Hi, we've got a customer for the yard: a harbour survey office that maps depths in ports, lakes and canals. Today they send three people out in a launch. They want a solar-powered uncrewed survey boat that runs its lines by itself or by remote control from the quay. We'd build about four a year in our own shop, with plain plate and machine work and whatever we can buy in. It's a middle-priced working boat: no showpiece, but it can't feel flimsy.

It should run five hours on a charge even if the sun doesn't show, at about 3 knots while surveying. It carries their echo sounder (through-hull transducer, 24 mm stem) and survey positioning aerial (5/8-11 thread), plus up to 50 kg of extra instruments that change from job to job and need 12 V and a network connection. The radio link should hold to 5 km. It has to turn on the spot at the end of a line. Anyone standing at the boat must be able to stop the drives by hand, and they must also stop if the control electronics hang, without losing the radio.

The berth is 5.5 m long and 3.3 m wide, against a rough concrete wall. Some of the water is only 0.6 m deep and the lowest bridge gives 4 m. Their dock crane lifts 1 tonne, instruments aboard, and ashore the boat sits on two timber bunks 200 mm high. It lives outdoors in salt water, so one holed compartment mustn't sink it. Two people should be able to swap a battery or a box of electronics without taking the boat apart.

**Design reasoning**

## What the harbour asks of the boat

Five hours without sun sets the battery, the berth sets the solar area, and 0.6 m of water sets the propellers. I allow a mean load of 600 W. About 60 W goes to the electronics and the lamp. The other 540 W at an assumed 40 % efficiency gives 540 × 0.4 / 1.54 m/s = 140 N of thrust at 3 knots.

The structural cases are:

- 365 N of thrust from each propeller
- 10 kPa of wave slam under the bridge between the hulls
- 1 kPa of wind on the roof
- a crane lift in which two of four slings carry everything

## Hulls and roof, chosen together

| Choice | Alternative | Why it loses |
|---|---|---|
| Two hulls, centres 1,520 mm apart | One hull, 1.2 m wide at the water | Metacentric radius 4 × 1.2³ / 12 / 0.67 = 0.9 m under a high roof; two hulls give 2 × 4 × 0.73 × 0.76² / 0.67 = 5 m |
| Six panels, two long | Three panels in a row | 3 × 1,956 = 5,870 mm, longer than the berth |
| Flat top with two 45° slopes | Three panels flat, side by side | About 3.0 m wide, so glass meets the wall before the 2.88 m tyres do |
| Six panels | Four: the top and one slope | In half sun, (660 + 467) / 2 = 560 W, under the mean load |
| Welded plate | Glass laminate | Needs moulds, which four boats a year repay slowly |
| Two propellers at different speeds | Rudder | No turning force at rest; adds a linkage under water |

With the sun overhead the six 330 W panels give 2 × 330 + 4 × 330 × cos 45° = 1,590 W. The eaves stand 1,285 mm from the centre line and the tyres 1,439 mm, so the tyres touch first.

## Thin plate that survives a slam

Hull, deck and bridge are 2.5 mm 5052 plate. Every hull plate is flat or rolled one way, so it can be laser-cut flat. Unstiffened, the tunnel roof spans 688 mm and sees 0.01 × 688² / (2 × 2.5²) = 379 MPa, far past yield. Two girders aft cut the span to 227 mm and the stress to 41 MPa. Rack bearers do the same amidships. Four girders stiffen the bow ramp, where the widest strip, about 270 mm, sees 58 MPa; 5052 yields at about 65 MPa beside a weld.

Each ridge rail carries two half rows of panels over 2,006 mm spans: 1 N/mm × 2,006² / 8 = 503 N m. A 40 × 40 × 5 tube takes this at 75 MPa. A 3 mm wall would reach about 104 MPa, roughly the yield of 6061 beside a weld.

The roof's six feet have 18 mm holes for M8 bolts under thick washers. That gives 5 mm of play each way for a welded frame on a welded deck.

## Drives under the raised stern

Each pod holds a frameless motor on the propeller shaft: 8.2 N m at 1,200 rpm, or 1.03 kW, and 16 N m peak. The sea cools the housing, and there is no gearbox to seal. The tail 6204 bearing takes the thrust, which is small for its size; the nose bearing floats.

The bottom rises 150 mm over the pods, so the propellers turn above the skeg tips, which are the boat's lowest points. At the hull, thrust makes 365 N × 0.166 m = 61 N m. Two floors 250 mm apart take it as about 240 N each.

The motor leads climb a tube that ends at z = 570. With a pod bay open to the sea I estimate water at about z = 520, 50 mm below the tube's mouth. Trim, heel and waves may take that up: the level must be worked out, and till then the mouth relies on its IP68 gland.

## Power, cables and stopping

Four 12.8 V, 80 Ah batteries in series hold 4.1 kWh, two in each hull. Each roof face has its own charger because the three see different sun. Battery cables are 16 mm², those to the motor controllers 10 mm². Solar leads enter through port glands and signal leads through starboard ones, each over a drip loop. Each pump has its own hose and outlet into the tunnel.

Four stop buttons and a watchdog relay are in series. Any one of them drops the contactor and both controllers' enable lines, while the radio stays on. Both gables have a button on each side, 800 mm from the centre line, because a single one on the aft gable is out of reach from the bow and from a quay on its far side. Their leads run over the door, along the starboard ridge rail and behind the camera. A 22 ohm precharge resistor limits inrush to 51.2 / 22 = 2.3 A.

The port motor controller's signal lead plugs into the interface board with an A-coded M12 plug, the starboard one's with a B-coded plug. Neither fits the other's socket; two alike could be swapped, which reverses the steering. A turn is still tried at the quay after any work on the control rack.

## Who makes what

| Pieces | Material | Process, and what it asks |
|---|---|---|
| Hull, deck, webs, girders, lugs | 5052-H32 | Laser-cut, some rolled, welded; single curvature |
| Roof frame, mast | 6061-T6 tube | Sawn and welded; gable holes drilled afterwards |
| Gunwales | 6063-T6 box | Side lengths bent soft, then aged |
| Pod housing, tail cone | 6061-T6, anodised | Turned, with main bores in one chucking |
| Pod strut | 6061-T6, anodised | Milled from two sides |
| Shaft | Stainless 316 | Turned; journals ground |
| Propellers, skegs | PA12 | Powder-printed; no tooling for eight a year |
| Racks, battery soles | Plywood | Routed, varnished |
| Buoyancy blocks | Closed-cell foam | Sawn to pass a hatch |

Panels, motors, batteries, hatches, pumps, glands, zinc anodes and all electronics but the interface board are bought. So are the fenders: four used car tyres.

## Building it and getting back in

Bulkheads and floors go on each keel plank, then strakes, the bow bulkhead and sides. The bridge joins the hulls. Side decks go on before the middle deck, so the seams to the inner sides can still be reached. Foam goes in after painting. Pods are closed on the bench, lifted in from below and bolted from inside the hull.

Large hatches open 760 × 360 mm, and the loaded racks are 720 × 340 mm, so each lifts out whole. A 760 × 700 mm door in the aft gable leads to the hatches.

## Check against the brief

| Target | Verdict |
|---|---|
| 5 h without sun | Met at 600 W on new batteries: 0.9 × 4,096 / 600 = 6.1 h until the drives stop at 10 % charge, of which 4.8 h pass before it turns for home at 30 %; with 60 W of instruments 0.9 × 4,096 / 660 = 5.6 h, enough until the bank has faded by a tenth; mean load to be tested |
| 3 knots | To be tested |
| Runs lines by itself or by remote control | Autopilot and radio fitted; to be tested |
| 50 kg of instruments, 12 V, network | Met: four pads over two deck girders, each at 25 × 9.81 × 870 / 4 / (4 × 50² / 6) = 32 MPa, and a capped socket with 12 V 5 A and Ethernet |
| Transducer, aerial | Met: 24.5 mm hole in the port hull; 5/8-11 stud abreast of it |
| 5 km link | To be tested; horizon from the aerial's middle, 3.2 m up, is 3.57 × √3.2 = 6.4 km |
| Turn on the spot | By opposed thrust; to be tested |
| Stop by hand or on a hang | Four buttons, one on each side of both gables: 1,439 − 800 = 639 mm inside the tyres' faces and about 220 mm in from bow or stern. From amidships the nearest is (4,279 − 221) / 2 = 2,030 mm along the quay, a step or two away. Their reach and the watchdog to be tested on each boat |
| Berth 5.5 × 3.3 m | Met: 4.55 m to the camera, about 4.7 m with hanging lines; 2.91 m over lashings |
| Rough wall | Tyres stand 189 mm outside the gunwale, but their lashings lie 14 mm further out and would chafe: they must be led through holes in the tread; to be tested |
| 0.6 m of water | About 0.45 m at the skegs, trimmed; to be tested afloat |
| 4 m bridge | About 3.5 m; to be tested afloat |
| 1 t crane | Met: 680 + 50 = 730 kg by the heavier estimate; on two slings each lug puts 730 × 9.81 / 2 / (90 × 2.5) = 16 MPa into the side plate |
| 200 mm bunks | Met in height: skegs hang 158 mm below the keel bars; balance with someone at the aft door to be worked out |
| One compartment holed | Not shown: water level, heel and trim to be worked out for each bay, then tested |
| Salt water | Paint, anodising and zincs; life to be tested |
| Battery or electronics swap | Met: batteries of 260 × 168 mm and 9.5 kg, and the racks, pass the 760 × 360 mm hatches |
| Middle price, four a year, not flimsy | Not costed; give of the 2.5 mm deck underfoot to be worked out |

The weak spots, all still open:

- A piece-by-piece mass estimate runs nearer 680 kg than 624 kg, so the first boat gets weighed. The crane still has room.
- The boat sits about 2° down by the stern without instruments; weight must move forward.
- Propeller tips pass only 24 mm under the hull; a smaller propeller has to be worked out.
- Both motors at rated power empty the bank in under two hours; the buyer must say what currents it has to stem.
- Headroom under the roof is about 0.9 m in the middle and 0.65 m over the middle of the hull hatches, so service is done crouching, which the buyer hasn't yet agreed to.

design.py (build123d, millimetres) builds the pieces and their assembly, and ends with product, the parts list, where each made piece names the folder of its shop programs. Its other words: bodies: what moves as one, the first standing still; joins: how the copies of a body hold; joints: a tree, each at 0 in the pose drawn; cables: drawn only; order: each copy with the way it comes from, and how far; show: about six seconds of the product at work; yearly: how many are made in a year; spec: the ratings, loads, sizes and flows of such a product; drives: what moves each axis; tools: tool points with their payload; balances: it walks, flies, swims or balances. Part 1 of 4:

FILE: design.py
"""Solar survey boat: an uncrewed catamaran under a flat-topped roof of solar panels, steered by two electric pods."""

import math
from functools import cache, partial

from build123d import *


# Hulls. x runs forward from the stern, y to port, z up from the pod skegs.
LENGTH, BEAM, DECK = 4500, 2500, 900
PLATE = 2.5
SHEER = DECK - PLATE
HULL_Y, HULL_HALF = 760, 455  # each hull's centre line, and its half breadth at the sheer
TRANSOM = 70
FLARE, ENTRY = 10, 29  # lean of the sides; half angle of the bow
SHOULDER, BOW_R, STEM_R = 3360, 1600, 120  # where the sides turn in; their radius; the stem's
SIDE_KNUCKLE = SHOULDER + BOW_R * math.tan(math.radians(ENTRY / 2))
KEEL, RUN = 200, 350  # the bottom amidships, and raised over the pods
RUN_END, KEEL_START, ROCKER_R = 900, 1650, 1200
PLANK_HALF, DEADRISE = 150, 28  # flat keel plank and the strakes beside it
FOREFOOT, FOREFOOT_R = 45, 1500  # the strakes sweep up to the stem
WET_DECK, RAMP_X, RAMP, RAMP_R = 660, 3650, 20, 900  # roof of the tunnel and its rise at the bow
ROOT_GAP = 0.05  # framing is drawn close to the plating; the welder fits it with a root of up to 1 mm
MID, BAY = 2250, 1080  # middle bulkhead and bulkhead spacing
BULKHEADS, BOW_BULKHEAD = (MID - BAY, MID, MID + BAY), 3900
BAYS = (MID - 1.5 * BAY, MID - BAY / 2, MID + BAY / 2)
STRINGER, STRINGER_Z = (1040, 40, 4), 610
BEARER, BEARER_Y, SOLE_Z = (40, 40, 5, 6), 130, 420  # tubes under the battery soles and racks, thick enough for M5 threads
BEARER_LENGTH = BAY - PLATE - 2 * ROOT_GAP
PORT_D, PORT_Z, PORT_XS = 40, 825, (1400, 1590)  # cable ports between the compartments
BULKHEAD_PORT_Z, WEB_PORT_Y, AFT_PORT_Y = 780, 70, -200
WEB_PORT_YS = (WEB_PORT_Y, -WEB_PORT_Y, 0)
SCUPPER_D, SCUPPER_Z, SCUPPER_XS = 20, 676, (110, 1210)  # drain the bridge into the pumped bays of the hulls
WEB_LIMBER_YS, BEARER_LIMBER, LIMBER_END = (-240, 0, 240), 16, 35  # let water pass the middle web, the rack bearers and the girders
GIRDER, GIRDER_Y, GIRDER_LENGTH = (70, 4), 115, BULKHEADS[0] - TRANSOM - 1.5 * PLATE - 2 * ROOT_GAP  # stiffen the wet deck for slams of 10 kPa
RAMP_GIRDER, RAMP_GIRDER_YS, RAMP_GIRDER_END = (60, 4), (-300, -100, 100, 300), 4240
DECK_GIRDER, DECK_GIRDER_AT, BRIDGE_BEAM = (870, 50, 4), (3775, 200), (560, 50, 4)  # under the payload pads, and under the door's sill
KEEL_BAR, KEEL_BAR_AT = (1580, 40, 6), (2570, 135)  # rubbing bars that guard bottom and transducer; ashore they lie on bunks 200 high
HULL_ANODE, HULL_ANODE_SEAT, HULL_ANODE_Z = (160, 60, 30), 11, 385  # on each transom, under water
OUTLET_D, OUTLET_THREAD, OUTLET_LENGTH, OUTLET_Z = 20, 24, 55, 590  # bilge outlet into the tunnel
POD_FLOOR_XS, POD_FLOOR_H, POD_FLOOR_T, LIMBER = (409, 659), 90, 4, (110, 12)  # floors that take the pod's thrust, and their drain arches
DECK_BEAM = (70, 4)  # under each aft roof post
FOAM_LENGTH, FOAM_TOP, FOAM_HALF = 740, 760, 170  # goes in through a hatch once the hull is welded and painted

# Deck
GUNWALE = (25, 80, 2.5, 6)  # box section: width, height, wall, corner
GUNWALE_CORNER_X, STERN_R, CHEEK_R, GUNWALE_RETURN = 3785, 80, 140, 120
GUNWALE_Y = BEAM / 2 - GUNWALE[0] / 2
GUNWALE_ENDS = (GUNWALE[0] / 2, LENGTH - GUNWALE[0] / 2)
CHEEK_Y = GUNWALE_Y - (GUNWALE_ENDS[1] - GUNWALE_CORNER_X) * math.tan(math.radians(ENTRY))
STERN_JOINT = GUNWALE_Y - STERN_R - GUNWALE_RETURN
BOW_JOINT = round(CHEEK_Y - 2 * GUNWALE_RETURN)
DECK_SEAM = 285  # the deck is three plates that come out of 1500 sheet, butt-welded
HATCH, SMALL_HATCH, HATCH_R = (760, 360), (300, 300), 30  # clear openings; every compartment has one, under the roof
HATCH_FLANGE, COAMING, HATCH_LID, HATCH_SKIRT = (22, 3), (4, 26), 2.5, 14  # width and height of the weld-in flange and of the coaming
HATCH_SEAL, SEAL_SQUEEZE, VENT_BOSS = (8, 6), 2, (26, 10)
LID_Z = COAMING[1] + HATCH_SEAL[1] - SEAL_SQUEEZE
POD_HATCH_X, FORE_HATCH_X, BOW_HATCH_X, PEAK_HATCH_X = 740, 3520, 3700, 4080
HATCHES = [(x, y, 180 * (y < 0)) for y in (HULL_Y, 0, -HULL_Y) for x in (POD_HATCH_X, *BAYS[1:])]  # x, y and the turn that puts the hinges outboard
SMALL_HATCHES = [(BOW_HATCH_X, HULL_Y, 0), (PEAK_HATCH_X, HULL_Y, 90), (FORE_HATCH_X, 0, 0), (BOW_HATCH_X, -HULL_Y, 180), (PEAK_HATCH_X, -HULL_Y, 90)]
PAD, PAD_HOLES = (140, 50, 15), [(-50, 0), (50, 0)]  # welded pad with two M8 threads
PAYLOAD_X, PAYLOAD_PITCH = 3940, 280  # four pads for an instrument frame, on the deck girders
LIFT_LUG, LIFT_HOLE, LIFT_RIM, LIFT_XS = (90, 30, 8), 16, 24, (130, 4325)  # base, height of the eye, thickness; slings from a spreader hang clear of the roof
GLAND_PITCH, GLAND_COUNT, GLAND_PLATE, GLAND_THREAD = 40, 7, (25, 44, 10), 15  # plate: beyond its last gland, width, thickness
GLAND_PLATES = [(1870, 255), (2890, -255)]  # solar and key leads to port, signal leads and the payload's socket to starboard
AFT_GLAND_PLATE, AFT_GLAND_XS = (340, -255), [(k - 1.5) * GLAND_PITCH for k in range(4)]  # two leads each of main switch and charging inlet
GLAND_XS = [(k - (GLAND_COUNT - 1) / 2) * GLAND_PITCH for k in range(GLAND_COUNT)]
EYE_ROD, EYE_R, EYE_LEG, EYE_Y = 12, 30, 18, 1150
EYE_XS, EYE_PAD = (860, 1230, 2840, 3240), (90, 36, 5)
EYE_Z = DECK + EYE_PAD[2]
BOLLARD_D, BOLLARD_BASE, BOLLARD_HEAD, BOLLARD_H, BOLLARD_FLANGE = 36, 68, 56, 85, 5
BOLLARD_PAD = (110, 110, 6)  # spreads a line's pull to transom or stem
BOLLARD_Z = DECK + BOLLARD_PAD[2]
BOLLARDS = [(x, side * y) for side in (1, -1) for x, y in ((75, 1100), (4405, 730))]
LUG, LUG_HOLE, LUG_REACH = (24, 5), 8, 14

# Roof: a flat top and two 45 degree slopes, two panels each
TUBE = (40, 40, 3, 4)  # box section: width, height, wall, corner
T = TUBE[0]
RIDGE_TUBE = (T, T, 5, 6)  # each ridge rail carries two rows of panels
PANEL, PANEL_GAP = (1956, 992, 40), (5, 4)  # standard 72-cell module
PANEL_LIP, PANEL_FLANGE, PANEL_WALL, PANEL_HOLES = 11, 35, 1.8, (1176, 942)  # the maker's four 9 mm holes, in the long sides
CELL, CELL_PITCH = (155, 153), 159
JUNCTION_X, JUNCTION_DROP, JUNCTION_POLES = -850, 36, 30  # junction box behind the glass
ROOF_TOP, SLOPE, SLOPE_DROP, SLOPE_START = 1850, 45, 20, 14
ARCH_PITCH, BEAM_LENGTH = PANEL[0] + 2 * PANEL_GAP[0] + T, PANEL[1] + 2 * PANEL_GAP[1]
ARCHES = (-ARCH_PITCH, 0, ARCH_PITCH)  # from the middle bulkhead
ROOF_LENGTH, RIDGE_Y = 2 * ARCH_PITCH + T, (BEAM_LENGTH + T) / 2
RAFTER_LENGTH = BEAM_LENGTH + SLOPE_START - T / 2
FOOT, FOOT_HOLE, FOOT_WASHER = (150, 60, 8), 18, (8.4, 32, 4)  # each foot may stand 5 mm off its pad, any way; shims take up height
TAB, SLOPE_TAB, TAB_HOLE, TAB_EDGE, TAB_WASHER = (80, 80, 8), (60, 8), 11, 18, (8.4, 24, 2)  # carry the panels; both holes give 2 mm of play each way
POST_LENGTH = ROOF_TOP - T - DECK - PAD[2] - FOOT[2]
STRUT_Z = 1200
STRUT_LENGTH = ROOF_TOP - SLOPE_DROP - T * math.sqrt(2) - STRUT_Z
VENT, SCREW_HOLE = 5, 5.5  # lets air and water out of a welded tube; clears M5 and 4.8 screws
NUT_HOLE, NUT_HEAD, NUT_LENGTH, NUT_THREAD = 7, (10, 1), 12, 5.5  # M5 blind rivet nut with flat head
POST_HOLES, RAFTER_HOLES, BEAM_HOLES = (80, 600), (60, 460), (200, BEAM_LENGTH - 200)  # drilled through the gables once the frame is welded
GABLE_T, GABLE_FOOT = 1.5, (950, 940)
DOOR, DOOR_R, DOOR_LAP, DOOR_Z = (760, 700), 40, 32, 1380  # the way in to the hatches, in the aft gable
DOOR_SCREWS = [(-(DOOR[0] + DOOR_LAP) / 2, DOOR_Z + up) for up in (-200, 200)]  # wing screws, as seen from aft
HINGE_D, HINGE_HALF, HINGE_PIN, HINGE_LEAF = 14, 40, (6, 20), (24, 3)  # lift-off hinges on the door's other edge
DOOR_HINGES = [(DOOR[0] / 2 + DOOR_LAP + HINGE_D / 2 + 1, DOOR_Z + up) for up in (-220, 220)]
STRIP = (24, 1.5)
SEAT, SEAT_HOLES, SEAT_BORE = (180, 32, 15), [(-65, 0), (65, 0)], 12

# Mast, aerials and what the gables carry
MAST_X, MAST_D, MAST_WALL, MAST_TOP = 3315, 60, 3, 3165
STEP, STEP_R, STEP_SOCKET, STEP_PLAY, STEP_SINK, STEP_SET_Z = (180, 80, 60), 30, 48, 0.3, 44, 36
MAST_FOOT = ROOF_TOP + SEAT[2] + STEP[2] - STEP_SOCKET
HEAD_D, HEAD_T, DOME_H, DOME_WALL, DOME_SCREW_R, DOME_PILOT = 225, 5, 36, 3, 88, 3.7
STUB_D, STUB_WALL, STUB_LENGTH = 32, 3, 220
AERIAL_D, AERIAL_X, AERIAL_Z, AERIAL_TOP, AERIAL_STEM = 48, -56, 3255, 3850, 16  # the stem ends in an N connector
RADIO_D, RADIO_LENGTH = 40, 135
CLAMP_T, CLAMP_RIM, CLAMP_ZS = 12, 10, (3305, 3360)
COMPASS_AT, COMPASS = (52, -18), (44, 16)  # under the dome
TIE_ZS, TIE_BULGE, TIE_TURN = (2130, 2240, 2690, 2880, 2950, 3020), 12, -65
STAY_D, STAY_LOW, STAY_HIGH, STAY_DECK_X = 3, 2775, 3085, 3035
PENNANT, PENNANT_Z, COIL_X, COIL_R = (285, 76, 1), 2535, 3880, 55
RAIL_PORT_X, POLE_PORT_X, RAIL_PORT_D = 4020, 1760, 24  # the cables of mast and pole go down through the ridge rails, plugs and all
LEAD_BOX, LEAD_BOX_Z, COUPLER, COUPLER_AT = (45, 40, 35), 38, (24, 110), (3585, -6)  # where the mast's two cables part when it is unshipped
POLE_X, POLE_LENGTH, POLE_FOOT = 1920, 300, (160, 40, 12)
GNSS_D, GNSS_H = 190, 88
TNC_Y, TNC, POLE_TIE_ZS = 45, (11, 14), (90, 210)  # the aerial's socket; its lead is tied down the pole's port side
STUD_D, STUD_PITCH, STUD_LENGTH, STUD_COLLAR, STUD_SPIGOT, STUD_RELIEF = 15.875, 2.309, 22, 8, 15, (12.6, 5)  # 5/8-11 UNC survey thread
CAMERA_Z, CAMERA_D, CAMERA_REACH, CAMERA_LENGTH, CAMERA_HOLES = 1405, 92, 160, 115, 34
LAMP_Z, LAMP, LAMP_HOLES = 1025, (100, 110, 112), 60
FITTINGS = [(side * y, z) for y, z in ((CAMERA_HOLES, CAMERA_Z), (LAMP_HOLES, LAMP_Z)) for side in (1, -1)]  # screws, each pair into a beam behind the gable
CAMERA_LEAD_Z, LAMP_LEAD_Z = [z + 32 for z in (CAMERA_Z, LAMP_Z)]  # just above those beams
STOP_ATS, KEY_SWITCH_AT, STOP_D, STOP_DEPTH = [(800, 1420), (-800, 1420)], (660, 1420), 22, 47  # stop buttons on both gables, clear of the slings; key switch beside the door
BREAKER_AT, ISOLATOR_AT, INLET_AT = (-660, 1290), (660, 1290), (-800, 1290)  # main switch, solar isolator and charging inlet, under them
LEAD_HOLE, DRIP_Z = 12, 990

# Fenders: 175/70 R14 tyres
TYRE_D, TYRE_W, RIM_D, BEAD_W, TYRE_WALL = 600, 175, 356, 130, 9
TYRE_XS, TYRE_Z, ROPE_D = (1040, 2960), 622, 14
TYRE_Y = BEAM / 2 + TYRE_W / 2 + ROPE_D
LASHINGS = {"aft": (TYRE_XS[0], EYE_XS[1]), "short": (TYRE_XS[1], EYE_XS[2]), "long": (TYRE_XS[1], EYE_XS[3])}  # tyre and deck eye

# Pods, all. Each is drawn along z, forward, from the housing's aft face; y is up.
POD_X, POD_D, POD_FLAT, POD_BARREL, POD_LENGTH, POD_NOSE = 415, 130, 62, 200, 265, 56
MOTOR_D, MOTOR_STACK, MOTOR_Z, MOTOR_GAP_D, MOTOR_AIR, MOTOR_BORE, WINDING = 115, 50, 34, 87, 0.6, 72, 6.5
SLOTS, SLOT_R, SLOT = 24, 49.5, (8, 6)
MOUTH, MOUTH_RAMP = (117, 13), 3  # wider than the O-ring, which so passes the screw holes unhurt
GUIDE_D, GUIDE_BORE, GUIDE_Z, GUIDE_FUNNEL = 54, 47.2, 96, (2, 3)  # sleeve that pilots the nose bearing and walls the leads off from it; its mouth, wider and deep
TAIL_BEARING_Z, NOSE_BEARING_Z, SEAL_ZS = -20, 140, (-47, -40)
HOUSING_BORES = [MOUTH, (MOTOR_D + 0.05, MOTOR_Z + MOTOR_STACK), (111.5, 102), (88, 132), (GUIDE_D, NOSE_BEARING_Z), (47, 156)]  # diameter, and where it ends
SHAFT_ROOM = (25, 2)  # ahead of the shaft's nose
STUD_THREAD, SKEG_THREAD, TAIL_THREAD = (19, 4), (16, 3), (11, 2.5)  # depth of M8, M6 and M5, and of the drill beyond
BEARING = (20, 47, 14)  # 6204
SEAL = (17, 30, 7)
TAIL_LENGTH, SPIGOT, TAIL_RECESS, TAIL_SCREW_Z = 55, 24, 76, 9
ORING, ORING_Z, ORING_GROOVE = (110, 3), 18.5, (110.2, 4)
CONE_PIN, CONE_PIN_Z, CONE_PIN_DEPTH, PIN_SLOT, PRY = (4, 12), 5, 6, 4.2, (3, 2)  # the pin lines up the cone's screws; the rebate takes two levers to draw it
BORE_CLIP = (49.5, 1.75, 1.85)  # DIN 472 47: groove diameter, ring, groove width
SHAFT_CLIPS, SHAFT_CLIP = {20: 19, 25: 23.9}, (1.2, 1.3)  # DIN 471 grooves by shaft; ring, groove width
HUB_Z, HUB_END, HUB_BORE, SHAFT_COLLAR = 28, 92, 25, 28
HUB_COLLAR = MOTOR_GAP_D - 0.3  # goes through the stator ahead of the magnets and, with the nose bearing in its guide, keeps them off the teeth
KEY, KEY_Z, KEY_DEPTH, KEY_PLAY = (8, 7, 32), 57, 4, 0.04  # DIN 6885 A
SHAFT_END, THREAD_Z, PROP_SEAT, SHOULDER_Z, JOURNAL_Z = -129, -108, 12, -57, -30
PIN, PIN_Z = (5, 35), -63  # bends first if a blade strikes
PROP_Z, PROP_HUB, PROP_PITCH, PROP_BLADES = SHOULDER_Z - 2.5, (56, 40, 50.5), 200, 3
BLADE = [(16, 38, 14, 0), (45, 60, 11, 0), (80, 82, 7.5, 4), (110, 74, 5, 11), (130, 46, 3.5, 19), (138, 16, 2.4, 24)]  # radius, chord, thickness, skew
TRAILING_CUT = 0.01  # share of the chord that comes off for a blunt trailing edge
FLATS = {1: 20, -1: 60}  # where the flats for the strut and the skeg start
POD_STRUT, STRUT_NOSE, STRUT_TAIL, STRUT_FULL = (90, 38), 208, 18, 146  # height, thickness; its ends before rounding; its thickest place
POD_TUBE, POD_TUBE_Z, POD_TUBE_LENGTH, TUBE_WAY = (25, 3.5), 119, 340, 25.6  # its top stands over the water of a flooded bay; its way through the strut
TUBE_SEAT_D, POD_TUBE_SEAT, TUBE_LEAD, TUBE_PLAY = 24, 14, 0.8, 0.04  # bored seat of its turned end
TUBE_RING, TUBE_RING_Z, TUBE_GROOVE, TUBE_THREAD = (21, 1.5), 6, (21.7, 2), (14, 4)  # O-ring at that end; M20 x 1.5 for the gland at the other
LONG_STUD_ZS, SHORT_STUD_Z, STUD_DEPTH, LONG_STUD, SHORT_STUD = (152, 182), 80, 16, 145, 55
POD_PAD, POD_GASKET, SQUEEZE, BACKING = (230, 90, 12), 2, 0.3, 8
POD_Z = RUN - PLATE - POD_GASKET + SQUEEZE - POD_PAD[2] - POD_STRUT[0] - POD_FLAT
POD_HOLES = [(POD_TUBE_Z, POD_TUBE[0] + 1), *[(z, 8.5) for z in (SHORT_STUD_Z, *LONG_STUD_ZS)]]
SKEG_SCREW_ZS, SKEG_SEAT, SKEG_SLEEVE, ANODE_SEAT = (148, 174), 12, 8, 9

# Power and control, all
BOARD_T = 15  # marine plywood
SOLE, SOLE_X, SOLE_SCREW_X, SOLE_POCKET = (460, 340), 1565, 212, 4
BATTERY, BATTERY_XS, BATTERY_POLES, POLE_THREAD = (168, 260, 211), (-100, 100), (52, 95), 13
FUSE_STRAP, FUSE_REACH, FUSE_CUBE = (22, 3), 36, 24  # terminal fuse, bolted straight on to a plus pole
STRAP, STRAP_FOOT, STRAP_HOLE_Y = (40, 2), 168, 154
STRAP_PAD, STRAP_GAP = (STRAP[0], 230, 6), 4  # sponge that takes up the battery's tolerance
RACK, RACK_SCREW_X, RACK_Z = (720, 340), 340, WET_DECK + PLATE + T
SHELF, SHELF_Y, SHELF_Z, SHELF_T = (240, 160, 70), 100, 640, 5
CONTROLLER_X = -160  # from the aft bulkhead
SOUNDER_X, SOUNDER_STEM, TRANSDUCER_STEM = POLE_X, 24, 60
PUMP_XS, POD_PUMP_Y, PUMP_D, PUMP_H, PUMP_FOOT = (2020, 1055), 70, 64, 110, 6  # low in each battery bay and each pod bay
SENSOR, SENSOR_ZS = (36, 30, 16), (410, 330, 700)  # high-water alarms of pod bay, battery bay and bridge
PCB, PCB_T, PCB_R, PCB_HOLES, PCB_AT, SPACER = (150, 110), 1.6, 3, [(x, y) for x in (-70, 70) for y in (-50, 50)], (-250, 0), 8
PCB_PLUGS = {"supply": (-52, 46), "stop": (-30, 46), "coil": (-8, 46), "precharge": (24, 46), "pilot": (66, 0),
             "port": (-48, -47), "starboard": (-22, -47), "water": (52, -47)}
FLANGE_T, POST_H = 4, 10  # mounting ears and terminals of the bought units
CHARGER = ((124, 160, 62), [(0, -88), (0, 88)], {"pv+": (-42, 58), "pv-": (-14, 58), "+": (42, -58), "-": (42, 58)})
BUSBAR = ((210, 30, 22), [(-114, 0), (114, 0)], {k: (30 * k - 90, 0) for k in range(7)})
FUSE_BAR = ((210, 54, 30), BUSBAR[1], {k: (24 * k - 96, 0) for k in range(9)})
MONITOR = ((108, 46, 40), [(-63, 0), (63, 0)], {"bank": (-36, 0), "load": (36, 0), "sense": (8, -12), "data": (-8, 12)})
PRECHARGER = ((60, 74, 40), [(0, -46), (0, 46)], {"in": (16, -22), "out": (-16, 22), "coil": (16, 22)})
CONTACTOR = ((60, 60, 56), [(0, -39), (0, 39)], {"in": (16, -14), "port": (-16, 14), "starboard": (-16, -14), "coil": (16, 14)})
CONVERTER = ((70, 74, 36), [(0, -46), (0, 46)], {"+": (20, -22), "-": (20, 22), "out+": (-20, -22), "out-": (-20, 22)})
FUSE_BOX = ((50, 150, 32), [(0, -84), (0, 84)], {"key": (0, 66), "-": (14, 66), **{k: (24 * (k % 2) - 12, 22 * (k // 2) - 62) for k in range(12)}})
CONTROLLER = ((130, 100, 44), [(-74, 0), (74, 0)], {"motor": (-42, 0), "+": (40, -26), "-": (40, 26), "signal": (10, 0)})
AUTOPILOT = ((50, 84, 18), [(0, -51), (0, 51)], {"board": (-12, 0), "battery": (-12, -26), "compass": (12, -26), "link": (12, 26)})
COMPUTER = ((130, 170, 52), [(0, -94), (0, 94)], {"supply": (-45, 60), "pilot": (-45, 26), "gnss": (45, 66),
                                                  "sounder": (45, 30), "payload": (45, -16), "radio": (10, -62), "camera": (45, -62)})
RECEIVER = ((120, 80, 38), [(-69, 0), (69, 0)], {"supply": (-40, 20), "data": (-40, -16), "aerial": (36, 0)})
SOUNDER = ((150, 130, 56), [(-84, 0), (84, 0)], {"supply": (-50, 44), "data": (-20, 44), "transducer": (-50, 10)})
# Behind the aft gable, each on the bushing of its handle or mouth
ISOLATOR = ((108, 64, 66), [], {(k, row): (18 * k - 45, 20 * row) for k in range(6) for row in (1, -1)})
BREAKER = ((70, 70, 56), [], {"in": (-18, 12), "out": (18, -12)})
INLET = ((44, 40, 46), [], {"+": (-10, 0), "-": (10, 0)})
CHARGER_ATS = [(10, 0), (145, 0), (280, 0)]
FUSE_BAR_AT, BUSBAR_AT, MONITOR_AT = (130, -138), (130, 140), (-85, 132)
PRECHARGER_AT, CONTACTOR_AT, CONVERTER_AT, FUSE_BOX_AT = (-190, -100), (-280, 0), (-110, 0), (-195, 62)
AUTOPILOT_AT, COMPUTER_AT, RECEIVER_AT, SOUNDER_AT = (-120, 0), (10, 0), (210, 110), (215, -30)

TAP_DRILL, WASHER_T, DISC_H, BOLT_HEAD = {5: 4.2, 6: 5, 8: 6.8, 20: 18.5}, {6: 1.6, 8: 1.6, 10: 2, 12: 2.5}, 1.4, 5.3
UP = (Align.CENTER, Align.CENTER, Align.MIN)
DOWN = (Align.CENTER, Align.CENTER, Align.MAX)
BLUE, SKY, WHITE = "#1f6fb8 paint", "#62c4ee paint", "white paint"


def sin(degrees):
    return math.sin(math.radians(degrees))


def cos(degrees):
    return math.cos(math.radians(degrees))


def tan(degrees):
    return math.tan(math.radians(degrees))


def outline(corners, plane=Plane.XY):
    """A sketch through corners (u, v), or (u, v, radius) where one is rounded."""
    with BuildSketch() as sketch:
        with BuildLine():
            Polyline(*[corner[:2] for corner in corners], close=True)
        make_face()
        for u, v, radius in [corner for corner in corners if len(corner) > 2]:
            fillet(sketch.vertices().sort_by_distance((u, v, 0))[0], radius)
    face = sketch.face()
    return plane * (face if face.normal_at().Z > 0 else -face)


def half_section(*corners):
    """The (radius, z) section of a round piece."""
    return outline(corners, Plane.XZ)


def both_sides(corners):
    """A half outline, mirrored about v = 0."""
    return [*corners, *[(u, -v, *radius) for u, v, *radius in reversed(corners)]]


def drill(places, diameter):
    """Through holes along z in the piece that is being built."""
    with Locations(*places):
        Cylinder(diameter / 2, 4 * DECK, mode=Mode.SUBTRACT)


def bore(start, way, diameter, depth, point=0):
    """A hole from start along way in the piece that is being built; point is how much deeper the tap drill goes."""
    with Locations(Plane(start, z_dir=way)):
        Cylinder(diameter / 2, depth, align=UP, mode=Mode.SUBTRACT)
        if point:
            Cylinder(TAP_DRILL[diameter] / 2, depth + point, align=UP, mode=Mode.SUBTRACT)


# ---------------------------------------------------------------- Hulls and bridge

SIDE = Plane((0, HULL_HALF, SHEER), x_dir=(1, 0, 0), z_dir=(0, sin(FLARE), cos(FLARE)))  # square to the left side's straight lines
STRAKE = Plane((0, PLANK_HALF, KEEL), x_dir=(1, 0, 0), z_dir=(0, -cos(DEADRISE), -sin(DEADRISE)))  # and to the left strake's


def on_side(x, z, hand):
    """Inside of a hull's left (1) or right (-1) side, facing out."""
    return Plane((x, hand * (HULL_HALF - (SHEER - z) * tan(FLARE)), z), x_dir=(1, 0, 0), z_dir=(0, hand * cos(FLARE), -sin(FLARE)))


@cache
def hull_form():
    """One hull to the inside of its plating."""
    far = LENGTH + 400
    knuckle, forefoot = SIDE_KNUCKLE, SHOULDER + FOREFOOT_R * tan(FOREFOOT / 2)
    rise = (RUN - KEEL) * cos(DEADRISE)
    profile = outline([(TRANSOM, SHEER), (TRANSOM, RUN), (RUN_END, RUN, ROCKER_R), (KEEL_START, KEEL, ROCKER_R), (far, KEEL), (far, SHEER)], Plane.XZ)
    beside = outline([(0, 0), (knuckle, 0, BOW_R), (far + 50, (knuckle - far - 50) * tan(ENTRY)), (far + 50, BEAM), (0, BEAM)], SIDE)
    below = outline([(0, rise), (RUN_END, rise, ROCKER_R), (KEEL_START, 0, ROCKER_R), (forefoot, 0, FOREFOOT_R),
                     (far, (far - forefoot) * tan(FOREFOOT)), (far, -DECK), (0, -DECK)], STRAKE)
    side, strake = extrude(beside, DECK, both=True, mode=Mode.PRIVATE), extrude(below, DECK, both=True, mode=Mode.PRIVATE)
    with BuildPart() as form:
        extrude(profile, HULL_HALF + 50, both=True)
        add([side, side.mirror(Plane.XZ)], mode=Mode.SUBTRACT)
        fillet(form.edges().sort_by(Axis.X)[-1], STEM_R)
        add([strake, strake.mirror(Plane.XZ)], mode=Mode.SUBTRACT)
    return form.part


def plating(name):
    """The faces of the hull form that one plate covers; sides and strakes are the left ones."""
    def plate(face):
        normal = face.normal_at()
        if normal.Z > 0.99 or normal.X < -0.99:
            return "deck" if normal.Z > 0.99 else "transom"
        if face.geom_type == GeomType.CYLINDER and abs(face.radius - STEM_R) < 1:
            return "stem"
        if abs(normal.Y) < 0.01:
            return "plank"
        if normal.Y < 0:
            return "right"
        return "side" if abs(normal.dot(SIDE.z_dir)) < 0.01 else "strake"
    return Shell([face for face in hull_form().faces() if plate(face) == name])


def make_keel_plank(transducer=False):
    with BuildPart() as plank:
        add(Solid.thicken(plating("plank"), PLATE))
        for z, diameter in POD_HOLES:
            drill([(POD_X + z, 0)], diameter)
        if transducer:  # straight below the positioning aerial's station
            drill([(SOUNDER_X, 0)], SOUNDER_STEM + 0.5)
    return plank.part


def make_port_keel_plank():
    return make_keel_plank(transducer=True)


def make_starboard_keel_plank():
    return make_keel_plank()


def make_left_strake():
    with BuildPart() as strake:
        add(Solid.thicken(plating("strake"), PLATE))
    return strake.part


def make_right_strake():
    with BuildPart() as strake:
        mirror(make_left_strake(), Plane.XZ)
    return strake.part


def make_port_outer_side():
    with BuildPart() as side:
        add(Solid.thicken(plating("side"), PLATE))
    return side.part


def make_starboard_outer_side():
    with BuildPart() as side:
        mirror(make_port_outer_side(), Plane.XZ)
    return side.part


def make_starboard_inner_side():
    with BuildPart() as side:
        add(Solid.thicken(plating("side"), PLATE))
        with Locations(*[on_side(x, PORT_Z, 1) for x in PORT_XS]):
            Hole(PORT_D / 2, 2 * PLATE)
        with Locations(*[on_side(x, OUTLET_Z, 1) for x in PUMP_XS]):
            Hole(OUTLET_D / 2 + 0.25, 2 * PLATE)
        with Locations(*[on_side(x, SCUPPER_Z, 1) for x in SCUPPER_XS]):
            Hole(SCUPPER_D / 2, 2 * PLATE)
    return side.part


def make_port_inner_side():
    with BuildPart() as side:
        mirror(make_starboard_inner_side(), Plane.XZ)
    return side.part


def make_stem():
    with BuildPart() as stem:
        add(Solid.thicken(plating("stem"), PLATE))
    return stem.part


def make_transom():
    with BuildPart() as transom:
        extrude(plating("transom").face(), PLATE)
    return transom.part


def station(x):
    """The hull's section at x, less the root gap."""
    cut = hull_form().intersect(Plane.YZ.offset(x)).faces()[0]
    return Plane.YZ.to_local_coords(Face(cut.outer_wire().offset_2d(-ROOT_GAP, Kind.INTERSECTION))).moved(Pos(0, 0, -x))


def make_bulkhead(x, port=False):
    section = station(x)
    with BuildPart() as bulkhead:
        extrude(section, PLATE, dir=(0, 0, 1))
        if port:
            drill([(0, BULKHEAD_PORT_Z)], PORT_D)
    return bulkhead.part


def make_aft_bulkhead():
    return make_bulkhead(BULKHEADS[0] - PLATE / 2, port=True)


def make_main_bulkhead():
    return make_bulkhead(MID)


def make_bow_bulkhead():
    return make_bulkhead(BOW_BULKHEAD + PLATE / 2)


def make_pod_floor():
    section = station(POD_FLOOR_XS[0])
    with BuildPart() as floor:
        extrude(section, POD_FLOOR_T, dir=(0, 0, 1))
        split(bisect_by=Plane((0, RUN + POD_FLOOR_H, 0), z_dir=(0, -1, 0)))
        drill([(side * LIMBER[0], RUN) for side in (1, -1)], 2 * LIMBER[1])
    return floor.part


def make_deck_beam():
    section = station(MID + ARCHES[0])
    with BuildPart() as beam:
        extrude(section, DECK_BEAM[1], dir=(0, 0, 1))
        split(bisect_by=Plane((0, SHEER - DECK_BEAM[0], 0), z_dir=(0, 1, 0)))
    return beam.part


def make_sniped_bar(length, depth, thick):
    """A stiffener that stands on its edge along y = 0 and runs out at both ends."""
    with BuildPart() as bar:
        extrude(outline([(-length / 2, 0), (length / 2, 0), (length / 2, 10), (length / 2 - 60, depth), (60 - length / 2, depth), (-length / 2, 10)]), thick)
    return bar.part


def make_stringer():
    return make_sniped_bar(*STRINGER)


def make_deck_girder():
    return make_sniped_bar(*DECK_GIRDER)


def make_bridge_beam():
    return make_sniped_bar(*BRIDGE_BEAM)


def make_keel_bar():
    return make_sniped_bar(*KEEL_BAR)


def make_tunnel_girder():
    with BuildPart() as girder:
        Box(GIRDER_LENGTH, *GIRDER, align=Align.MIN)
        drill([(LIMBER_END, 0), (GIRDER_LENGTH - LIMBER_END, 0)], 2 * LIMBER[1])
    return girder.part


def make_ramp_girder():
    """Drawn as (x, z); it follows the wet deck up the ramp and runs out short of the deck."""
    (depth, thick), floor, start = RAMP_GIRDER, WET_DECK + PLATE, BULKHEADS[2] + PLATE / 2 + ROOT_GAP
    knee, snipe = RAMP_X - depth * tan(RAMP / 2), RAMP_GIRDER_END - 160
    end_z = floor + (RAMP_GIRDER_END - RAMP_X) * tan(RAMP)
    with BuildPart() as girder:
        extrude(outline([(start, floor), (RAMP_X, floor, RAMP_R), (RAMP_GIRDER_END, end_z), (RAMP_GIRDER_END, end_z + 10),
                         (snipe, floor + depth + (snipe - knee) * tan(RAMP)), (knee, floor + depth, RAMP_R - depth), (start, floor + depth)]), thick)
        drill([(start + LIMBER_END, floor)], 2 * LIMBER[1])
    return girder.part


def make_wet_deck():
    top, inward = WET_DECK + PLATE, PLATE + 1.5 * ROOT_GAP
    head = RAMP_X + (SHEER - ROOT_GAP - top) / tan(RAMP)
    profile = outline([(TRANSOM, top), (RAMP_X, top, RAMP_R), (head, SHEER - ROOT_GAP), (head, WET_DECK - 20), (TRANSOM, WET_DECK - 20)], Plane.XZ)
    hulls = [Pos(0, side * (HULL_Y - inward), 0) * hull_form() for side in (1, -1)]
    with BuildPart() as tunnel:
        extrude(profile, HULL_Y - 100, both=True)
        add(hulls, mode=Mode.SUBTRACT)
    with BuildPart() as wet_deck:
        add(Solid.thicken(Shell([face for face in tunnel.faces() if face.normal_at().Z > 0.9]), -PLATE))
    return wet_deck.part


def make_bridge_web(ports=(), limbers=()):
    def half(z):
        return HULL_Y - on_side(0, z, 1).origin.Y - PLATE / cos(FLARE) - ROOT_GAP
    low, high = WET_DECK + PLATE, SHEER - ROOT_GAP
    with BuildPart() as web:
        extrude(outline([(-half(low), low), (half(low), low), (half(high), high), (-half(high), high)]), PLATE)
        for y in ports:
            drill([(y, PORT_Z)], PORT_D)
        for y in limbers:
            drill([(y, low)], 2 * LIMBER[1])
    return web.part


def make_cable_web():
    return make_bridge_web(WEB_PORT_YS, WEB_LIMBER_YS)


def make_aft_web():
    return make_bridge_web([AFT_PORT_Y])


def box_section(width, height, wall, corner):
    with BuildSketch() as section:
        RectangleRounded(width, height, corner)
        RectangleRounded(width - 2 * wall, height - 2 * wall, corner - wall, mode=Mode.SUBTRACT)
    return section.sketch


def make_box_tube(length, section=TUBE, bevel=0, across=(), top=(), through=()):
    """A sawn length along x. across: holes for rivet nuts in both side walls; top: vents or M5 threads in the top wall; through: (x, diameter) from top to bottom."""
    profile = Plane.YZ * box_section(*section)
    with BuildPart() as tube:
        extrude(profile, length + section[1])
        split(bisect_by=Plane((length, 0, 0), z_dir=(-1, 0, tan(bevel))))
        for x in across:
            bore((x, -section[0], 0), (0, 1, 0), NUT_HOLE, 2 * section[0])
        for x in top:
            bore((x, 0, 0), (0, 0, 1), VENT, section[1])
        for x, diameter in through:
            drill([(x, 0)], diameter)
    return tube.part


def make_round_tube(diameter, wall, length):
    with BuildPart() as tube:
        with BuildSketch():
            Circle(diameter / 2)
            Circle(diameter / 2 - wall, mode=Mode.SUBTRACT)
        extrude(amount=length)
    return tube.part


SOLE_BEARER_HOLES = [SOLE_X - BAYS[1] + BEARER_LENGTH / 2 + end * SOLE_SCREW_X for end in (-1, 1)]
RACK_BEARER_HOLES = [BEARER_LENGTH / 2 + end * RACK_SCREW_X for end in (-1, 1)]
BEARER_LIMBERS = [(x, -BEARER[0] / 2, BEARER[3] + (BEARER_LIMBER - BEARER[1]) / 2) for x in (LIMBER_END, BEARER_LENGTH - LIMBER_END)]


def make_sole_bearer():
    return make_box_tube(BEARER_LENGTH, BEARER, top=SOLE_BEARER_HOLES)


def make_rack_bearer():
    tube = make_box_tube(BEARER_LENGTH, BEARER, top=RACK_BEARER_HOLES)
    with BuildPart() as bearer:
        add(tube)
        for start in BEARER_LIMBERS:
            bore(start, (0, 1, 0), BEARER_LIMBER, BEARER[0])
    return bearer.part


def make_bilge_outlet():
    radius = OUTLET_D / 2
    with BuildPart() as outlet:  # skin fitting: flange outside, thread and hose tail inside
        revolve(half_section((radius - 3, 5), (radius + 10, 4, 3), (radius + 10, 0), (radius, 0), (radius, -OUTLET_THREAD), (radius - 0.8, -OUTLET_THREAD),
                             (radius - 0.8, -OUTLET_LENGTH), (radius - 3, -OUTLET_LENGTH)), Axis.Z)
    return outlet.part


SHELF_HOLES = [(CONTROLLER_X + x, y) for x, y in CONTROLLER[1]]


def make_controller_shelf():
    length, width, leg = SHELF
    bend = 1.5 * SHELF_T
    with BuildPart() as shelf:  # passes the controller's heat to the hull
        extrude(outline([(-length, 0), (0, 0, bend + SHELF_T), (0, -leg), (-SHELF_T, -leg), (-SHELF_T, -SHELF_T, bend), (-length, -SHELF_T)], Plane.XZ),
                width / 2, both=True)
        drill(SHELF_HOLES, 5)  # M5
    return shelf.part


FOAM_SIDE = [(PLANK_HALF - 5, 0), (FOAM_HALF, FOAM_HALF - PLANK_HALF + 5), (FOAM_HALF, FOAM_TOP - KEEL)]
FOAM_SECTION = [*FOAM_SIDE, *[(-y, z) for y, z in reversed(FOAM_SIDE)]]


def make_buoyancy_block():
    with BuildPart() as block:
        extrude(outline(FOAM_SECTION, Plane.YZ), FOAM_LENGTH / 2, both=True)
    return block.part


def make_hull_anode():
    with BuildPart() as anode:  # its pad is left bare under it
        with BuildSketch():
            SlotOverall(*HULL_ANODE[:2])
        extrude(amount=HULL_ANODE[2])
        fillet(anode.edges().group_by(Axis.Z)[-1], 8)
        drill(PAD_HOLES, 9)
        for x, y in PAD_HOLES:
            bore((x, y, HULL_ANODE_SEAT), (0, 0, 1), 16, HULL_ANODE[2])
    return anode.part


# ---------------------------------------------------------------- Deck

DECK_EDGE = [(GUNWALE_ENDS[0], GUNWALE_Y, STERN_R), (GUNWALE_CORNER_X, GUNWALE_Y, BOW_R), (GUNWALE_ENDS[1], CHEEK_Y, CHEEK_R)]


def cut_hatches(line):
    """The openings along one line y, in the deck plate that is being built."""
    for size, hatches in ((HATCH, HATCHES), (SMALL_HATCH, SMALL_HATCHES)):
        with BuildSketch(mode=Mode.PRIVATE) as openings:
            with Locations(*[(x, y) for x, y, _ in hatches if y == line]):
                RectangleRounded(*size, HATCH_R)
        extrude(openings.sketch, PLATE, mode=Mode.SUBTRACT)


GLAND_ATS = [*[(x + along, y) for x, y in GLAND_PLATES for along in GLAND_XS], *[(AFT_GLAND_PLATE[0] + along, AFT_GLAND_PLATE[1]) for along in AFT_GLAND_XS]]


def make_deck():
    with BuildPart() as deck:  # over the bridge
        extrude(outline(both_sides([(x, DECK_SEAM) for x in GUNWALE_ENDS])), PLATE)
        cut_hatches(0)
        drill(GLAND_ATS, 18)
    return deck.part


def make_side_deck():
    with BuildPart() as deck:  # over the port hull; turned over, it covers the starboard one
        extrude(outline([*DECK_EDGE, *[(x, DECK_SEAM + ROOT_GAP) for x in reversed(GUNWALE_ENDS)]]), PLATE)
        cut_hatches(HULL_Y)
    return deck.part


def rounded_path(corners, close=False):
    """A flat line through corners (u, v), rounded where they are (u, v, radius)."""
    path = Wire.make_polygon([(u, v, 0) for u, v, *_ in corners], close=close)
    for u, v, radius in [corner for corner in corners if len(corner) > 2]:
        path = path.fillet_2d(radius, [path.vertices().sort_by_distance((u, v, 0))[0]])
    return path


GUNWALE_LINE = [(GUNWALE_ENDS[0], STERN_JOINT), *DECK_EDGE, (GUNWALE_ENDS[1], BOW_JOINT)]


def make_port_gunwale():
    path = rounded_path(GUNWALE_LINE)
    profile = Plane((*GUNWALE_LINE[0], 0), x_dir=(1, 0, 0), z_dir=(0, 1, 0)) * box_section(*GUNWALE)
    with BuildPart() as gunwale:
        sweep(profile, path)
    return gunwale.part


def make_starboard_gunwale():
    with BuildPart() as gunwale:
        mirror(make_port_gunwale(), Plane.XZ)
    return gunwale.part


def make_stern_gunwale():
    return make_box_tube(2 * (STERN_JOINT - ROOT_GAP), GUNWALE, top=[STERN_JOINT])  # vented underneath


def make_bow_gunwale():
    return make_box_tube(2 * (BOW_JOINT - ROOT_GAP), GUNWALE, top=[BOW_JOINT])


def hatch_ring(size, outer, inner=None, z=0):
    """A sketch at height z; outer and inner: how far its edges lie outside the opening."""
    with BuildSketch(Plane.XY.offset(z)) as ring:
        RectangleRounded(size[0] + 2 * outer, size[1] + 2 * outer, HATCH_R + outer)
        if inner is not None:
            RectangleRounded(size[0] + 2 * inner, size[1] + 2 * inner, HATCH_R + inner, mode=Mode.SUBTRACT)
    return ring.sketch


KNUCKLE_R, KNUCKLE_OUT, KNUCKLE_LENGTH = 5, 16, 24


def make_hatch_frame(size=HATCH):
    with BuildPart() as hatch:  # the coaming keeps deck water out and stiffens the opening
        extrude(hatch_ring(size, HATCH_FLANGE[0], 0), HATCH_FLANGE[1])
        extrude(hatch_ring(size, COAMING[0], 0), COAMING[1])
        with Locations(*[(end * (size[0] / 4 + KNUCKLE_LENGTH + 1), size[1] / 2 + KNUCKLE_OUT, LID_Z - 2) for end in (1, -1)]):  # hinge posts
            Cylinder(KNUCKLE_R, KNUCKLE_LENGTH, rotation=(0, 90, 0))
            Box(KNUCKLE_LENGTH, KNUCKLE_R, LID_Z - 2, align=DOWN)
    return hatch.part


def make_hatch_seal(size=HATCH):
    with BuildPart() as seal:  # drawn at its free thickness, pressed into the coaming
        extrude(hatch_ring(size, (COAMING[0] + HATCH_SEAL[0]) / 2, (COAMING[0] - HATCH_SEAL[0]) / 2), HATCH_SEAL[1])
    return seal.part


def make_hatch_lid(size=HATCH):
    inside, top = (COAMING[0] + HATCH_SEAL[0]) / 2 + 1, LID_Z + HATCH_LID
    with BuildPart() as lid:
        extrude(hatch_ring(size, inside + HATCH_LID, z=LID_Z), HATCH_LID)
        extrude(hatch_ring(size, inside + HATCH_LID, inside, LID_Z), -HATCH_SKIRT)
        for end in (1, -1):
            with Locations((end * size[0] / 4, size[1] / 2 + KNUCKLE_OUT, LID_Z - 2)):
                Cylinder(KNUCKLE_R, KNUCKLE_LENGTH, rotation=(0, 90, 0))
                Box(KNUCKLE_LENGTH, KNUCKLE_OUT - inside, KNUCKLE_R, align=(Align.CENTER, Align.MAX, Align.CENTER))
            with Locations((end * size[0] / 4, 35 - size[1] / 2, top)):  # quarter-turn dog with its T handle
                Cylinder(14, 8, align=UP)
                Box(70, 12, 20, align=UP)
            with Locations((end * size[0] / 6, 0, LID_Z)):  # rib
                Box(3, size[1] - 20, 20, align=DOWN)
        with Locations((0, 0, top)):
            Cylinder(VENT_BOSS[0] / 2, VENT_BOSS[1], align=DOWN)
        drill([(0, 0)], 16)  # M16 x 1.5
    return lid.part


def make_plate(size, holes=(), corner=6):
    """A flat plate with rounded corners; holes: (places, diameter)."""
    with BuildPart() as plate:
        with BuildSketch():
            RectangleRounded(size[0], size[1], corner)
            for places, diameter in holes:
                with Locations(*places):
                    Circle(diameter / 2, mode=Mode.SUBTRACT)
        extrude(amount=size[2])
    return plate.part


def make_pad():
    return make_plate(PAD, [(PAD_HOLES, 8)])  # M8


def make_gland_plate(places=GLAND_XS):
    return make_plate((2 * (places[-1] + GLAND_PLATE[0]), *GLAND_PLATE[1:]), [([(x, 0) for x in places], 16)])  # M16 x 1.5


def make_aft_gland_plate():
    return make_gland_plate(AFT_GLAND_XS)


def make_lifting_lug():
    length, height, thick = LIFT_LUG
    with BuildPart() as lug:  # stands on its edge along y = 0, straight over an inner side; takes a 10 mm shackle
        extrude(outline([(-length / 2, 0), (length / 2, 0), (length / 2, 9), (0, height + LIFT_RIM * math.sqrt(2), LIFT_RIM), (-length / 2, 9)]), thick / 2, both=True)
        drill([(0, height)], LIFT_HOLE)
    return lug.part


def make_eye_pad():
    return make_plate(EYE_PAD, corner=15)


def make_bollard_pad():
    return make_plate(BOLLARD_PAD, corner=30)


def make_deck_eye():
    with BuildPart() as eye:
        with BuildLine(Plane.XZ):
            Line((-EYE_R, 0), (-EYE_R, EYE_LEG))
            ThreePointArc((-EYE_R, EYE_LEG), (0, EYE_LEG + EYE_R), (EYE_R, EYE_LEG))
            Line((EYE_R, EYE_LEG), (EYE_R, 0))
        with BuildSketch():
            with Locations((-EYE_R, 0)):
                Circle(EYE_ROD / 2)
        sweep()
    return eye.part


BOLLARD_OUTLINE = [(0, BOLLARD_H), (BOLLARD_HEAD / 2, BOLLARD_H, 8), (BOLLARD_HEAD / 2, BOLLARD_H - 12), (BOLLARD_D / 2, BOLLARD_H - 34, 10),
                   (BOLLARD_D / 2, BOLLARD_FLANGE, 6), (BOLLARD_BASE / 2, BOLLARD_FLANGE), (BOLLARD_BASE / 2, 0), (0, 0)]


def make_bollard():
    with BuildPart() as bollard:
        revolve(half_section(*BOLLARD_OUTLINE), Axis.Z)
    return bollard.part


def make_stay_lug():
    with BuildPart() as lug:  # stands on its edge at x = 0
        with BuildSketch():
            Rectangle(LUG_REACH, LUG[0], align=(Align.MIN, Align.CENTER))
            with Locations((LUG_REACH, 0)):
                Circle(LUG[0] / 2)
                Circle(LUG_HOLE / 2, mode=Mode.SUBTRACT)
        extrude(amount=LUG[1] / 2, both=True)
    return lug.part


# ---------------------------------------------------------------- Roof

PORT_RAIL_HOLES, RAIL_HOLES = [[(foot - MID + ROOF_LENGTH / 2, VENT), (port - MID + ROOF_LENGTH / 2, RAIL_PORT_D)]
                               for foot, port in ((POLE_X, POLE_PORT_X), (MAST_X, RAIL_PORT_X))]  # drain and cable way of pole and mast
FITTING_HOLES = [BEAM_LENGTH / 2 + y for y, _ in FITTINGS]


def make_port_ridge_rail():
    return make_box_tube(ROOF_LENGTH, RIDGE_TUBE, through=PORT_RAIL_HOLES)


def make_starboard_ridge_rail():
    return make_box_tube(ROOF_LENGTH, RIDGE_TUBE, through=RAIL_HOLES)


def make_eave_rail():
    return make_box_tube(ROOF_LENGTH)


def make_top_beam():
    return make_box_tube(BEAM_LENGTH, across=BEAM_HOLES)


def make_camera_beam():
    return make_box_tube(BEAM_LENGTH, across=FITTING_HOLES)  # one behind the camera, one behind the lamp


def make_rafter():
    return make_box_tube(RAFTER_LENGTH, bevel=SLOPE, across=RAFTER_HOLES)


def make_post():
    return make_box_tube(POST_LENGTH, across=POST_HOLES)


def make_roof_strut():
    return make_box_tube(STRUT_LENGTH, bevel=-SLOPE, top=[STRUT_LENGTH / 2])

def make_post_foot():
    return make_plate(FOOT, [(PAD_HOLES, FOOT_HOLE)])


def make_rail_tab():
    """Lies under a rail and reaches out to a panel's hole, toward -y."""
    return make_plate(TAB, [([(0, TAB_EDGE - TAB[1] / 2)], TAB_HOLE)], 3)


# From the middle of its bevel, which stands under a rail tab, down to the upper hole of a sloping panel
SLOPE_TAB_HOLE = SLOPE_START + (BEAM_LENGTH - PANEL_HOLES[1]) / 2 + T + SLOPE_TAB[1] / 2 - (T + TAB[2] - SLOPE_DROP) / sin(SLOPE)


def make_slope_tab():
    with BuildPart() as tab:
        with Locations((SLOPE_TAB_HOLE + TAB_EDGE, 0, 0)):
            Box(2 * SLOPE_TAB_HOLE, *SLOPE_TAB, align=(Align.MAX, Align.CENTER, Align.CENTER))
        split(bisect_by=Plane((0, 0, 0), z_dir=(1, 0, -tan(SLOPE))))
        drill([(SLOPE_TAB_HOLE, 0)], TAB_HOLE)
    return tab.part


def make_rail_seat():
    return make_plate(SEAT, [(SEAT_HOLES, 8), ([(0, 0)], SEAT_BORE)])  # M8


def make_joint_strip():
    return make_plate((STRIP[0], PANEL[1], STRIP[1]), corner=2)


def make_panel():
    """Frame, laminate and junction box of a module; its glass is at z = 0."""
    length, width, depth = PANEL
    with BuildPart() as panel:
        Box(length, width, depth, align=DOWN)
        Box(length - 2 * PANEL_LIP, width - 2 * PANEL_LIP, PANEL_WALL, align=DOWN, mode=Mode.SUBTRACT)
        with Locations((0, 0, -7)):
            Box(length - 2 * PANEL_WALL, width - 2 * PANEL_WALL, depth - 7 - PANEL_WALL, align=DOWN, mode=Mode.SUBTRACT)
            Box(length - 2 * PANEL_FLANGE, width - 2 * PANEL_FLANGE, depth, align=DOWN, mode=Mode.SUBTRACT)
        with Locations((JUNCTION_X, 0, -7)):
            Box(100, 115, JUNCTION_DROP - 15, align=DOWN)
            with GridLocations(0, 2 * JUNCTION_POLES, 1, 2):
                Cylinder(8, JUNCTION_DROP - 7, align=DOWN)
        with Locations((0, 0, -depth)):
            with GridLocations(*PANEL_HOLES, 2, 2):
                Cylinder(4.5, 6, mode=Mode.SUBTRACT)
    return panel.part


def make_panel_cells():
    with BuildPart() as cells:
        with BuildSketch(Plane.XY.offset(-PANEL_WALL)):
            with GridLocations(CELL_PITCH, CELL_PITCH, 12, 6):
                Rectangle(*CELL)
            with GridLocations(0, CELL_PITCH, 1, 6):
                Rectangle(11 * CELL_PITCH, 4)  # the ribbons of each string
            with Locations((-5.5 * CELL_PITCH, 0)):
                Rectangle(4, 5 * CELL_PITCH)
        extrude(amount=1.2)
    return cells.part


def on_slope(down, out=0):
    """(y, z) of a point on the port slope: down from the ridge rail, and out from the glass."""
    return RIDGE_Y + T / 2 + down * cos(SLOPE) + out * sin(SLOPE), ROOF_TOP - SLOPE_DROP - down * sin(SLOPE) + out * cos(SLOPE)


EAVE = SLOPE_START + BEAM_LENGTH + T
GABLE_SCREWS = [(side * y, z) for side in (1, -1) for y, z in (
    *[on_slope(EAVE - T - along, -T / 2) for along in RAFTER_HOLES], *[(RIDGE_Y, ROOF_TOP - T - POST_LENGTH + up) for up in POST_HOLES],
    (BEAM_LENGTH / 2 - BEAM_HOLES[0], ROOF_TOP - T / 2))]


def make_gable(holes):
    half = [(RIDGE_Y + T / 2, ROOF_TOP, 3), on_slope(0), (*on_slope(EAVE), 4), (*on_slope(EAVE, -T), 4), (*GABLE_FOOT, 20)]
    with BuildPart() as gable:
        extrude(outline([*half, *[(-y, *rest) for y, *rest in reversed(half)]]), GABLE_T)
        drill(GABLE_SCREWS, SCREW_HOLE)
        for places, diameter in holes:
            drill(places, diameter)
    return gable.part


def make_aft_gable():
    sheet = make_gable([([*STOP_ATS, KEY_SWITCH_AT, BREAKER_AT, ISOLATOR_AT, INLET_AT], STOP_D + 0.3), ([(-u, z) for u, z in DOOR_SCREWS], NUT_HOLE)])
    with BuildPart() as gable:
        add(sheet)
        with BuildSketch():
            with Locations((0, DOOR_Z)):
                RectangleRounded(*DOOR, DOOR_R)
        extrude(amount=GABLE_T, mode=Mode.SUBTRACT)
    return gable.part


def make_door():
    return make_plate((DOOR[0] + 2 * DOOR_LAP, DOOR[1] + 2 * DOOR_LAP, GABLE_T), [([(y, z - DOOR_Z) for y, z in DOOR_SCREWS], SCREW_HOLE)], DOOR_R + DOOR_LAP)


def make_hinge_half(way, seat):
    """The pin's half (way -1) or the socket's (1). The axis runs along y; the leaf lies on a sheet whose face is at z = seat."""
    axis, (reach, thick) = (0, 0, HINGE_D / 2 + 1), HINGE_LEAF
    with BuildPart() as half:
        with Locations((-way * reach / 2, way * HINGE_HALF / 2, seat)):
            Box(reach, HINGE_HALF, thick, align=UP)
        with Locations(Plane(axis, z_dir=(0, way, 0))):
            Cylinder(HINGE_D / 2, HINGE_HALF, align=UP)
            if way < 0:
                Cylinder(HINGE_PIN[0] / 2, HINGE_PIN[1], align=DOWN)
            else:
                Cylinder(HINGE_PIN[0] / 2 + 0.1, HINGE_PIN[1] + 2, align=UP, mode=Mode.SUBTRACT)
    return half.part


def make_fore_gable():
    return make_gable([(FITTINGS, SCREW_HOLE), ([(0, CAMERA_LEAD_Z), (0, LAMP_LEAD_Z)], LEAD_HOLE), (STOP_ATS, STOP_D + 0.3)])


# ---------------------------------------------------------------- Mast and aerials


def make_mast_step():
    length, width, height = STEP
    with BuildPart() as step:
        with BuildSketch():
            RectangleRounded(length, width, STEP_R)
        extrude(amount=height)
        chamfer(step.edges().group_by(Axis.Z)[-1], 1)
        bore((0, 0, height), (0, 0, -1), MAST_D + STEP_PLAY, STEP_SOCKET)
        drill([(0, 0)], SEAT_BORE)  # drain
        drill(SEAT_HOLES, 9)
        for x, y in SEAT_HOLES:
            bore((x, y, height), (0, 0, -1), 16, STEP_SINK)
        for side in (1, -1):
            bore((0, 0, STEP_SET_Z), (0, side, 0), 8, width)  # M8 set screws
    return step.part


def make_mast():
    return make_round_tube(MAST_D, MAST_WALL, MAST_TOP - MAST_FOOT)


DOME_SCREWS = [(DOME_SCREW_R * cos(turn), DOME_SCREW_R * sin(turn)) for turn in (30, 150, 270)]


def make_masthead_plate():
    with BuildPart() as plate:
        Cylinder(HEAD_D / 2, HEAD_T, align=UP)
        drill([(AERIAL_X, 0)], AERIAL_STEM + 8)
        drill([COMPASS_AT], LEAD_HOLE)
        drill(DOME_SCREWS, SCREW_HOLE)
        drill([(0, 0)], 8)  # vents the mast
    return plate.part


def make_masthead_dome():
    def skin(inset):
        return half_section((0, -inset), (HEAD_D / 2 - inset, -inset), (HEAD_D / 2 - inset, DOME_H - inset, DOME_H - 8 - inset), (0, DOME_H - inset))
    with BuildPart() as dome:  # shelters the compass, far from the motors' currents
        revolve(skin(0), Axis.Z)
        revolve(skin(DOME_WALL), Axis.Z, mode=Mode.SUBTRACT)
        with Locations(*DOME_SCREWS):
            Cylinder(6.5, DOME_H - DOME_WALL + 1, align=UP)
            Cylinder(DOME_PILOT / 2, 18, align=UP, mode=Mode.SUBTRACT)
        drill([(0, 0)], STUB_D + 1)
        drill([(AERIAL_X, 0)], AERIAL_STEM + 1)
    return dome.part


def make_aerial_stub():
    return make_round_tube(STUB_D, STUB_WALL, STUB_LENGTH)


def make_stub_cap():
    with BuildPart() as cap:
        inner = STUB_D / 2 - STUB_WALL - 0.2
        revolve(half_section((0, 4), (STUB_D / 2, 4, 2), (STUB_D / 2, 0), (inner, 0), (inner, -11),
                             (inner - 1, -12), (inner - 2.5, -12), (inner - 2.5, 0), (0, 0)), Axis.Z)
    return cap.part


def make_bush(hole, length):
    """Lines a cable hole; its collar lies on z = 0."""
    outer = hole / 2 - 0.2
    with BuildPart() as bush:
        revolve(half_section((outer - 1.3, 2), (outer + 4, 2, 1), (outer + 4, 0), (outer, 0), (outer, -length), (outer - 1.3, -length)), Axis.Z)
    return bush.part


def make_aerial_clamp():
    with BuildPart() as clamp:
        with BuildSketch():
            with Locations(((AERIAL_X - AERIAL_D / 2 + STUB_D / 2) / 2, 0)):
                RectangleRounded(-AERIAL_X + (AERIAL_D + STUB_D) / 2 + 2 * CLAMP_RIM, AERIAL_D + 2 * CLAMP_RIM, 22)
        extrude(amount=CLAMP_T)
        drill([(0, 0)], STUB_D + 0.4)
        drill([(AERIAL_X, 0)], AERIAL_D + 0.4)
        bore((0, 0, CLAMP_T / 2), (1, 0, 0), 6, STUB_D)  # M6 set screws
        bore((AERIAL_X, 0, CLAMP_T / 2), (-1, 0, 0), 6, AERIAL_D)
    return clamp.part


def make_rod_aerial():
    length, tail = AERIAL_TOP - AERIAL_Z, MAST_TOP - AERIAL_Z - 10
    with BuildPart() as aerial:
        revolve(half_section((0, tail), (AERIAL_STEM / 2, tail), (AERIAL_STEM / 2, 0), (AERIAL_D / 2, 0, 6), (AERIAL_D / 2, length, 8), (0, length)), Axis.Z)
    return aerial.part


def make_radio():
    with BuildPart() as radio:  # screws straight on to the aerial's N connector
        revolve(half_section((0, -10), (AERIAL_STEM / 2, -10), (AERIAL_STEM / 2, 0), (11, 0), (11, -16), (RADIO_D / 2, -22, 5),
                             (RADIO_D / 2, 22 - RADIO_LENGTH, 8), (9, 10 - RADIO_LENGTH), (9, -RADIO_LENGTH), (0, -RADIO_LENGTH)), Axis.Z)
    return radio.part


def make_compass():
    with BuildPart() as compass:
        Cylinder(COMPASS[0] / 2, COMPASS[1], align=UP)
        fillet(compass.edges().group_by(Axis.Z)[-1], 5)
    return compass.part


def make_tie(diameter, bulge):
    with BuildPart() as tie:  # round a tube and the cables beside it
        with BuildSketch():
            with Locations((bulge / 2, 0)):
                SlotCenterToCenter(bulge, diameter + 3.6)
            with Locations((bulge + diameter / 2 + 4, 0)):
                Rectangle(7, 9)
            with Locations((bulge / 2, 0)):
                SlotCenterToCenter(bulge, diameter, mode=Mode.SUBTRACT)
        extrude(amount=7.6)
    return tie.part


def make_lead_box():
    with BuildPart() as box:
        with BuildSketch():
            RectangleRounded(*LEAD_BOX[:2], 6)
        extrude(amount=LEAD_BOX[2])
        fillet(box.edges().group_by(Axis.Z)[-1], 4)
    return box.part


def make_lead_coupler():
    radius, half = COUPLER[0] / 2, COUPLER[1] / 2
    with BuildPart() as coupler:  # in its self-adhesive clip
        revolve(outline([(-half, 0), (half, 0), (half, radius - 4), (half - 20, radius), (20 - half, radius), (-half, radius - 4)]), Axis.X)
        Box(30, 16, radius + 1, align=DOWN)
    return coupler.part
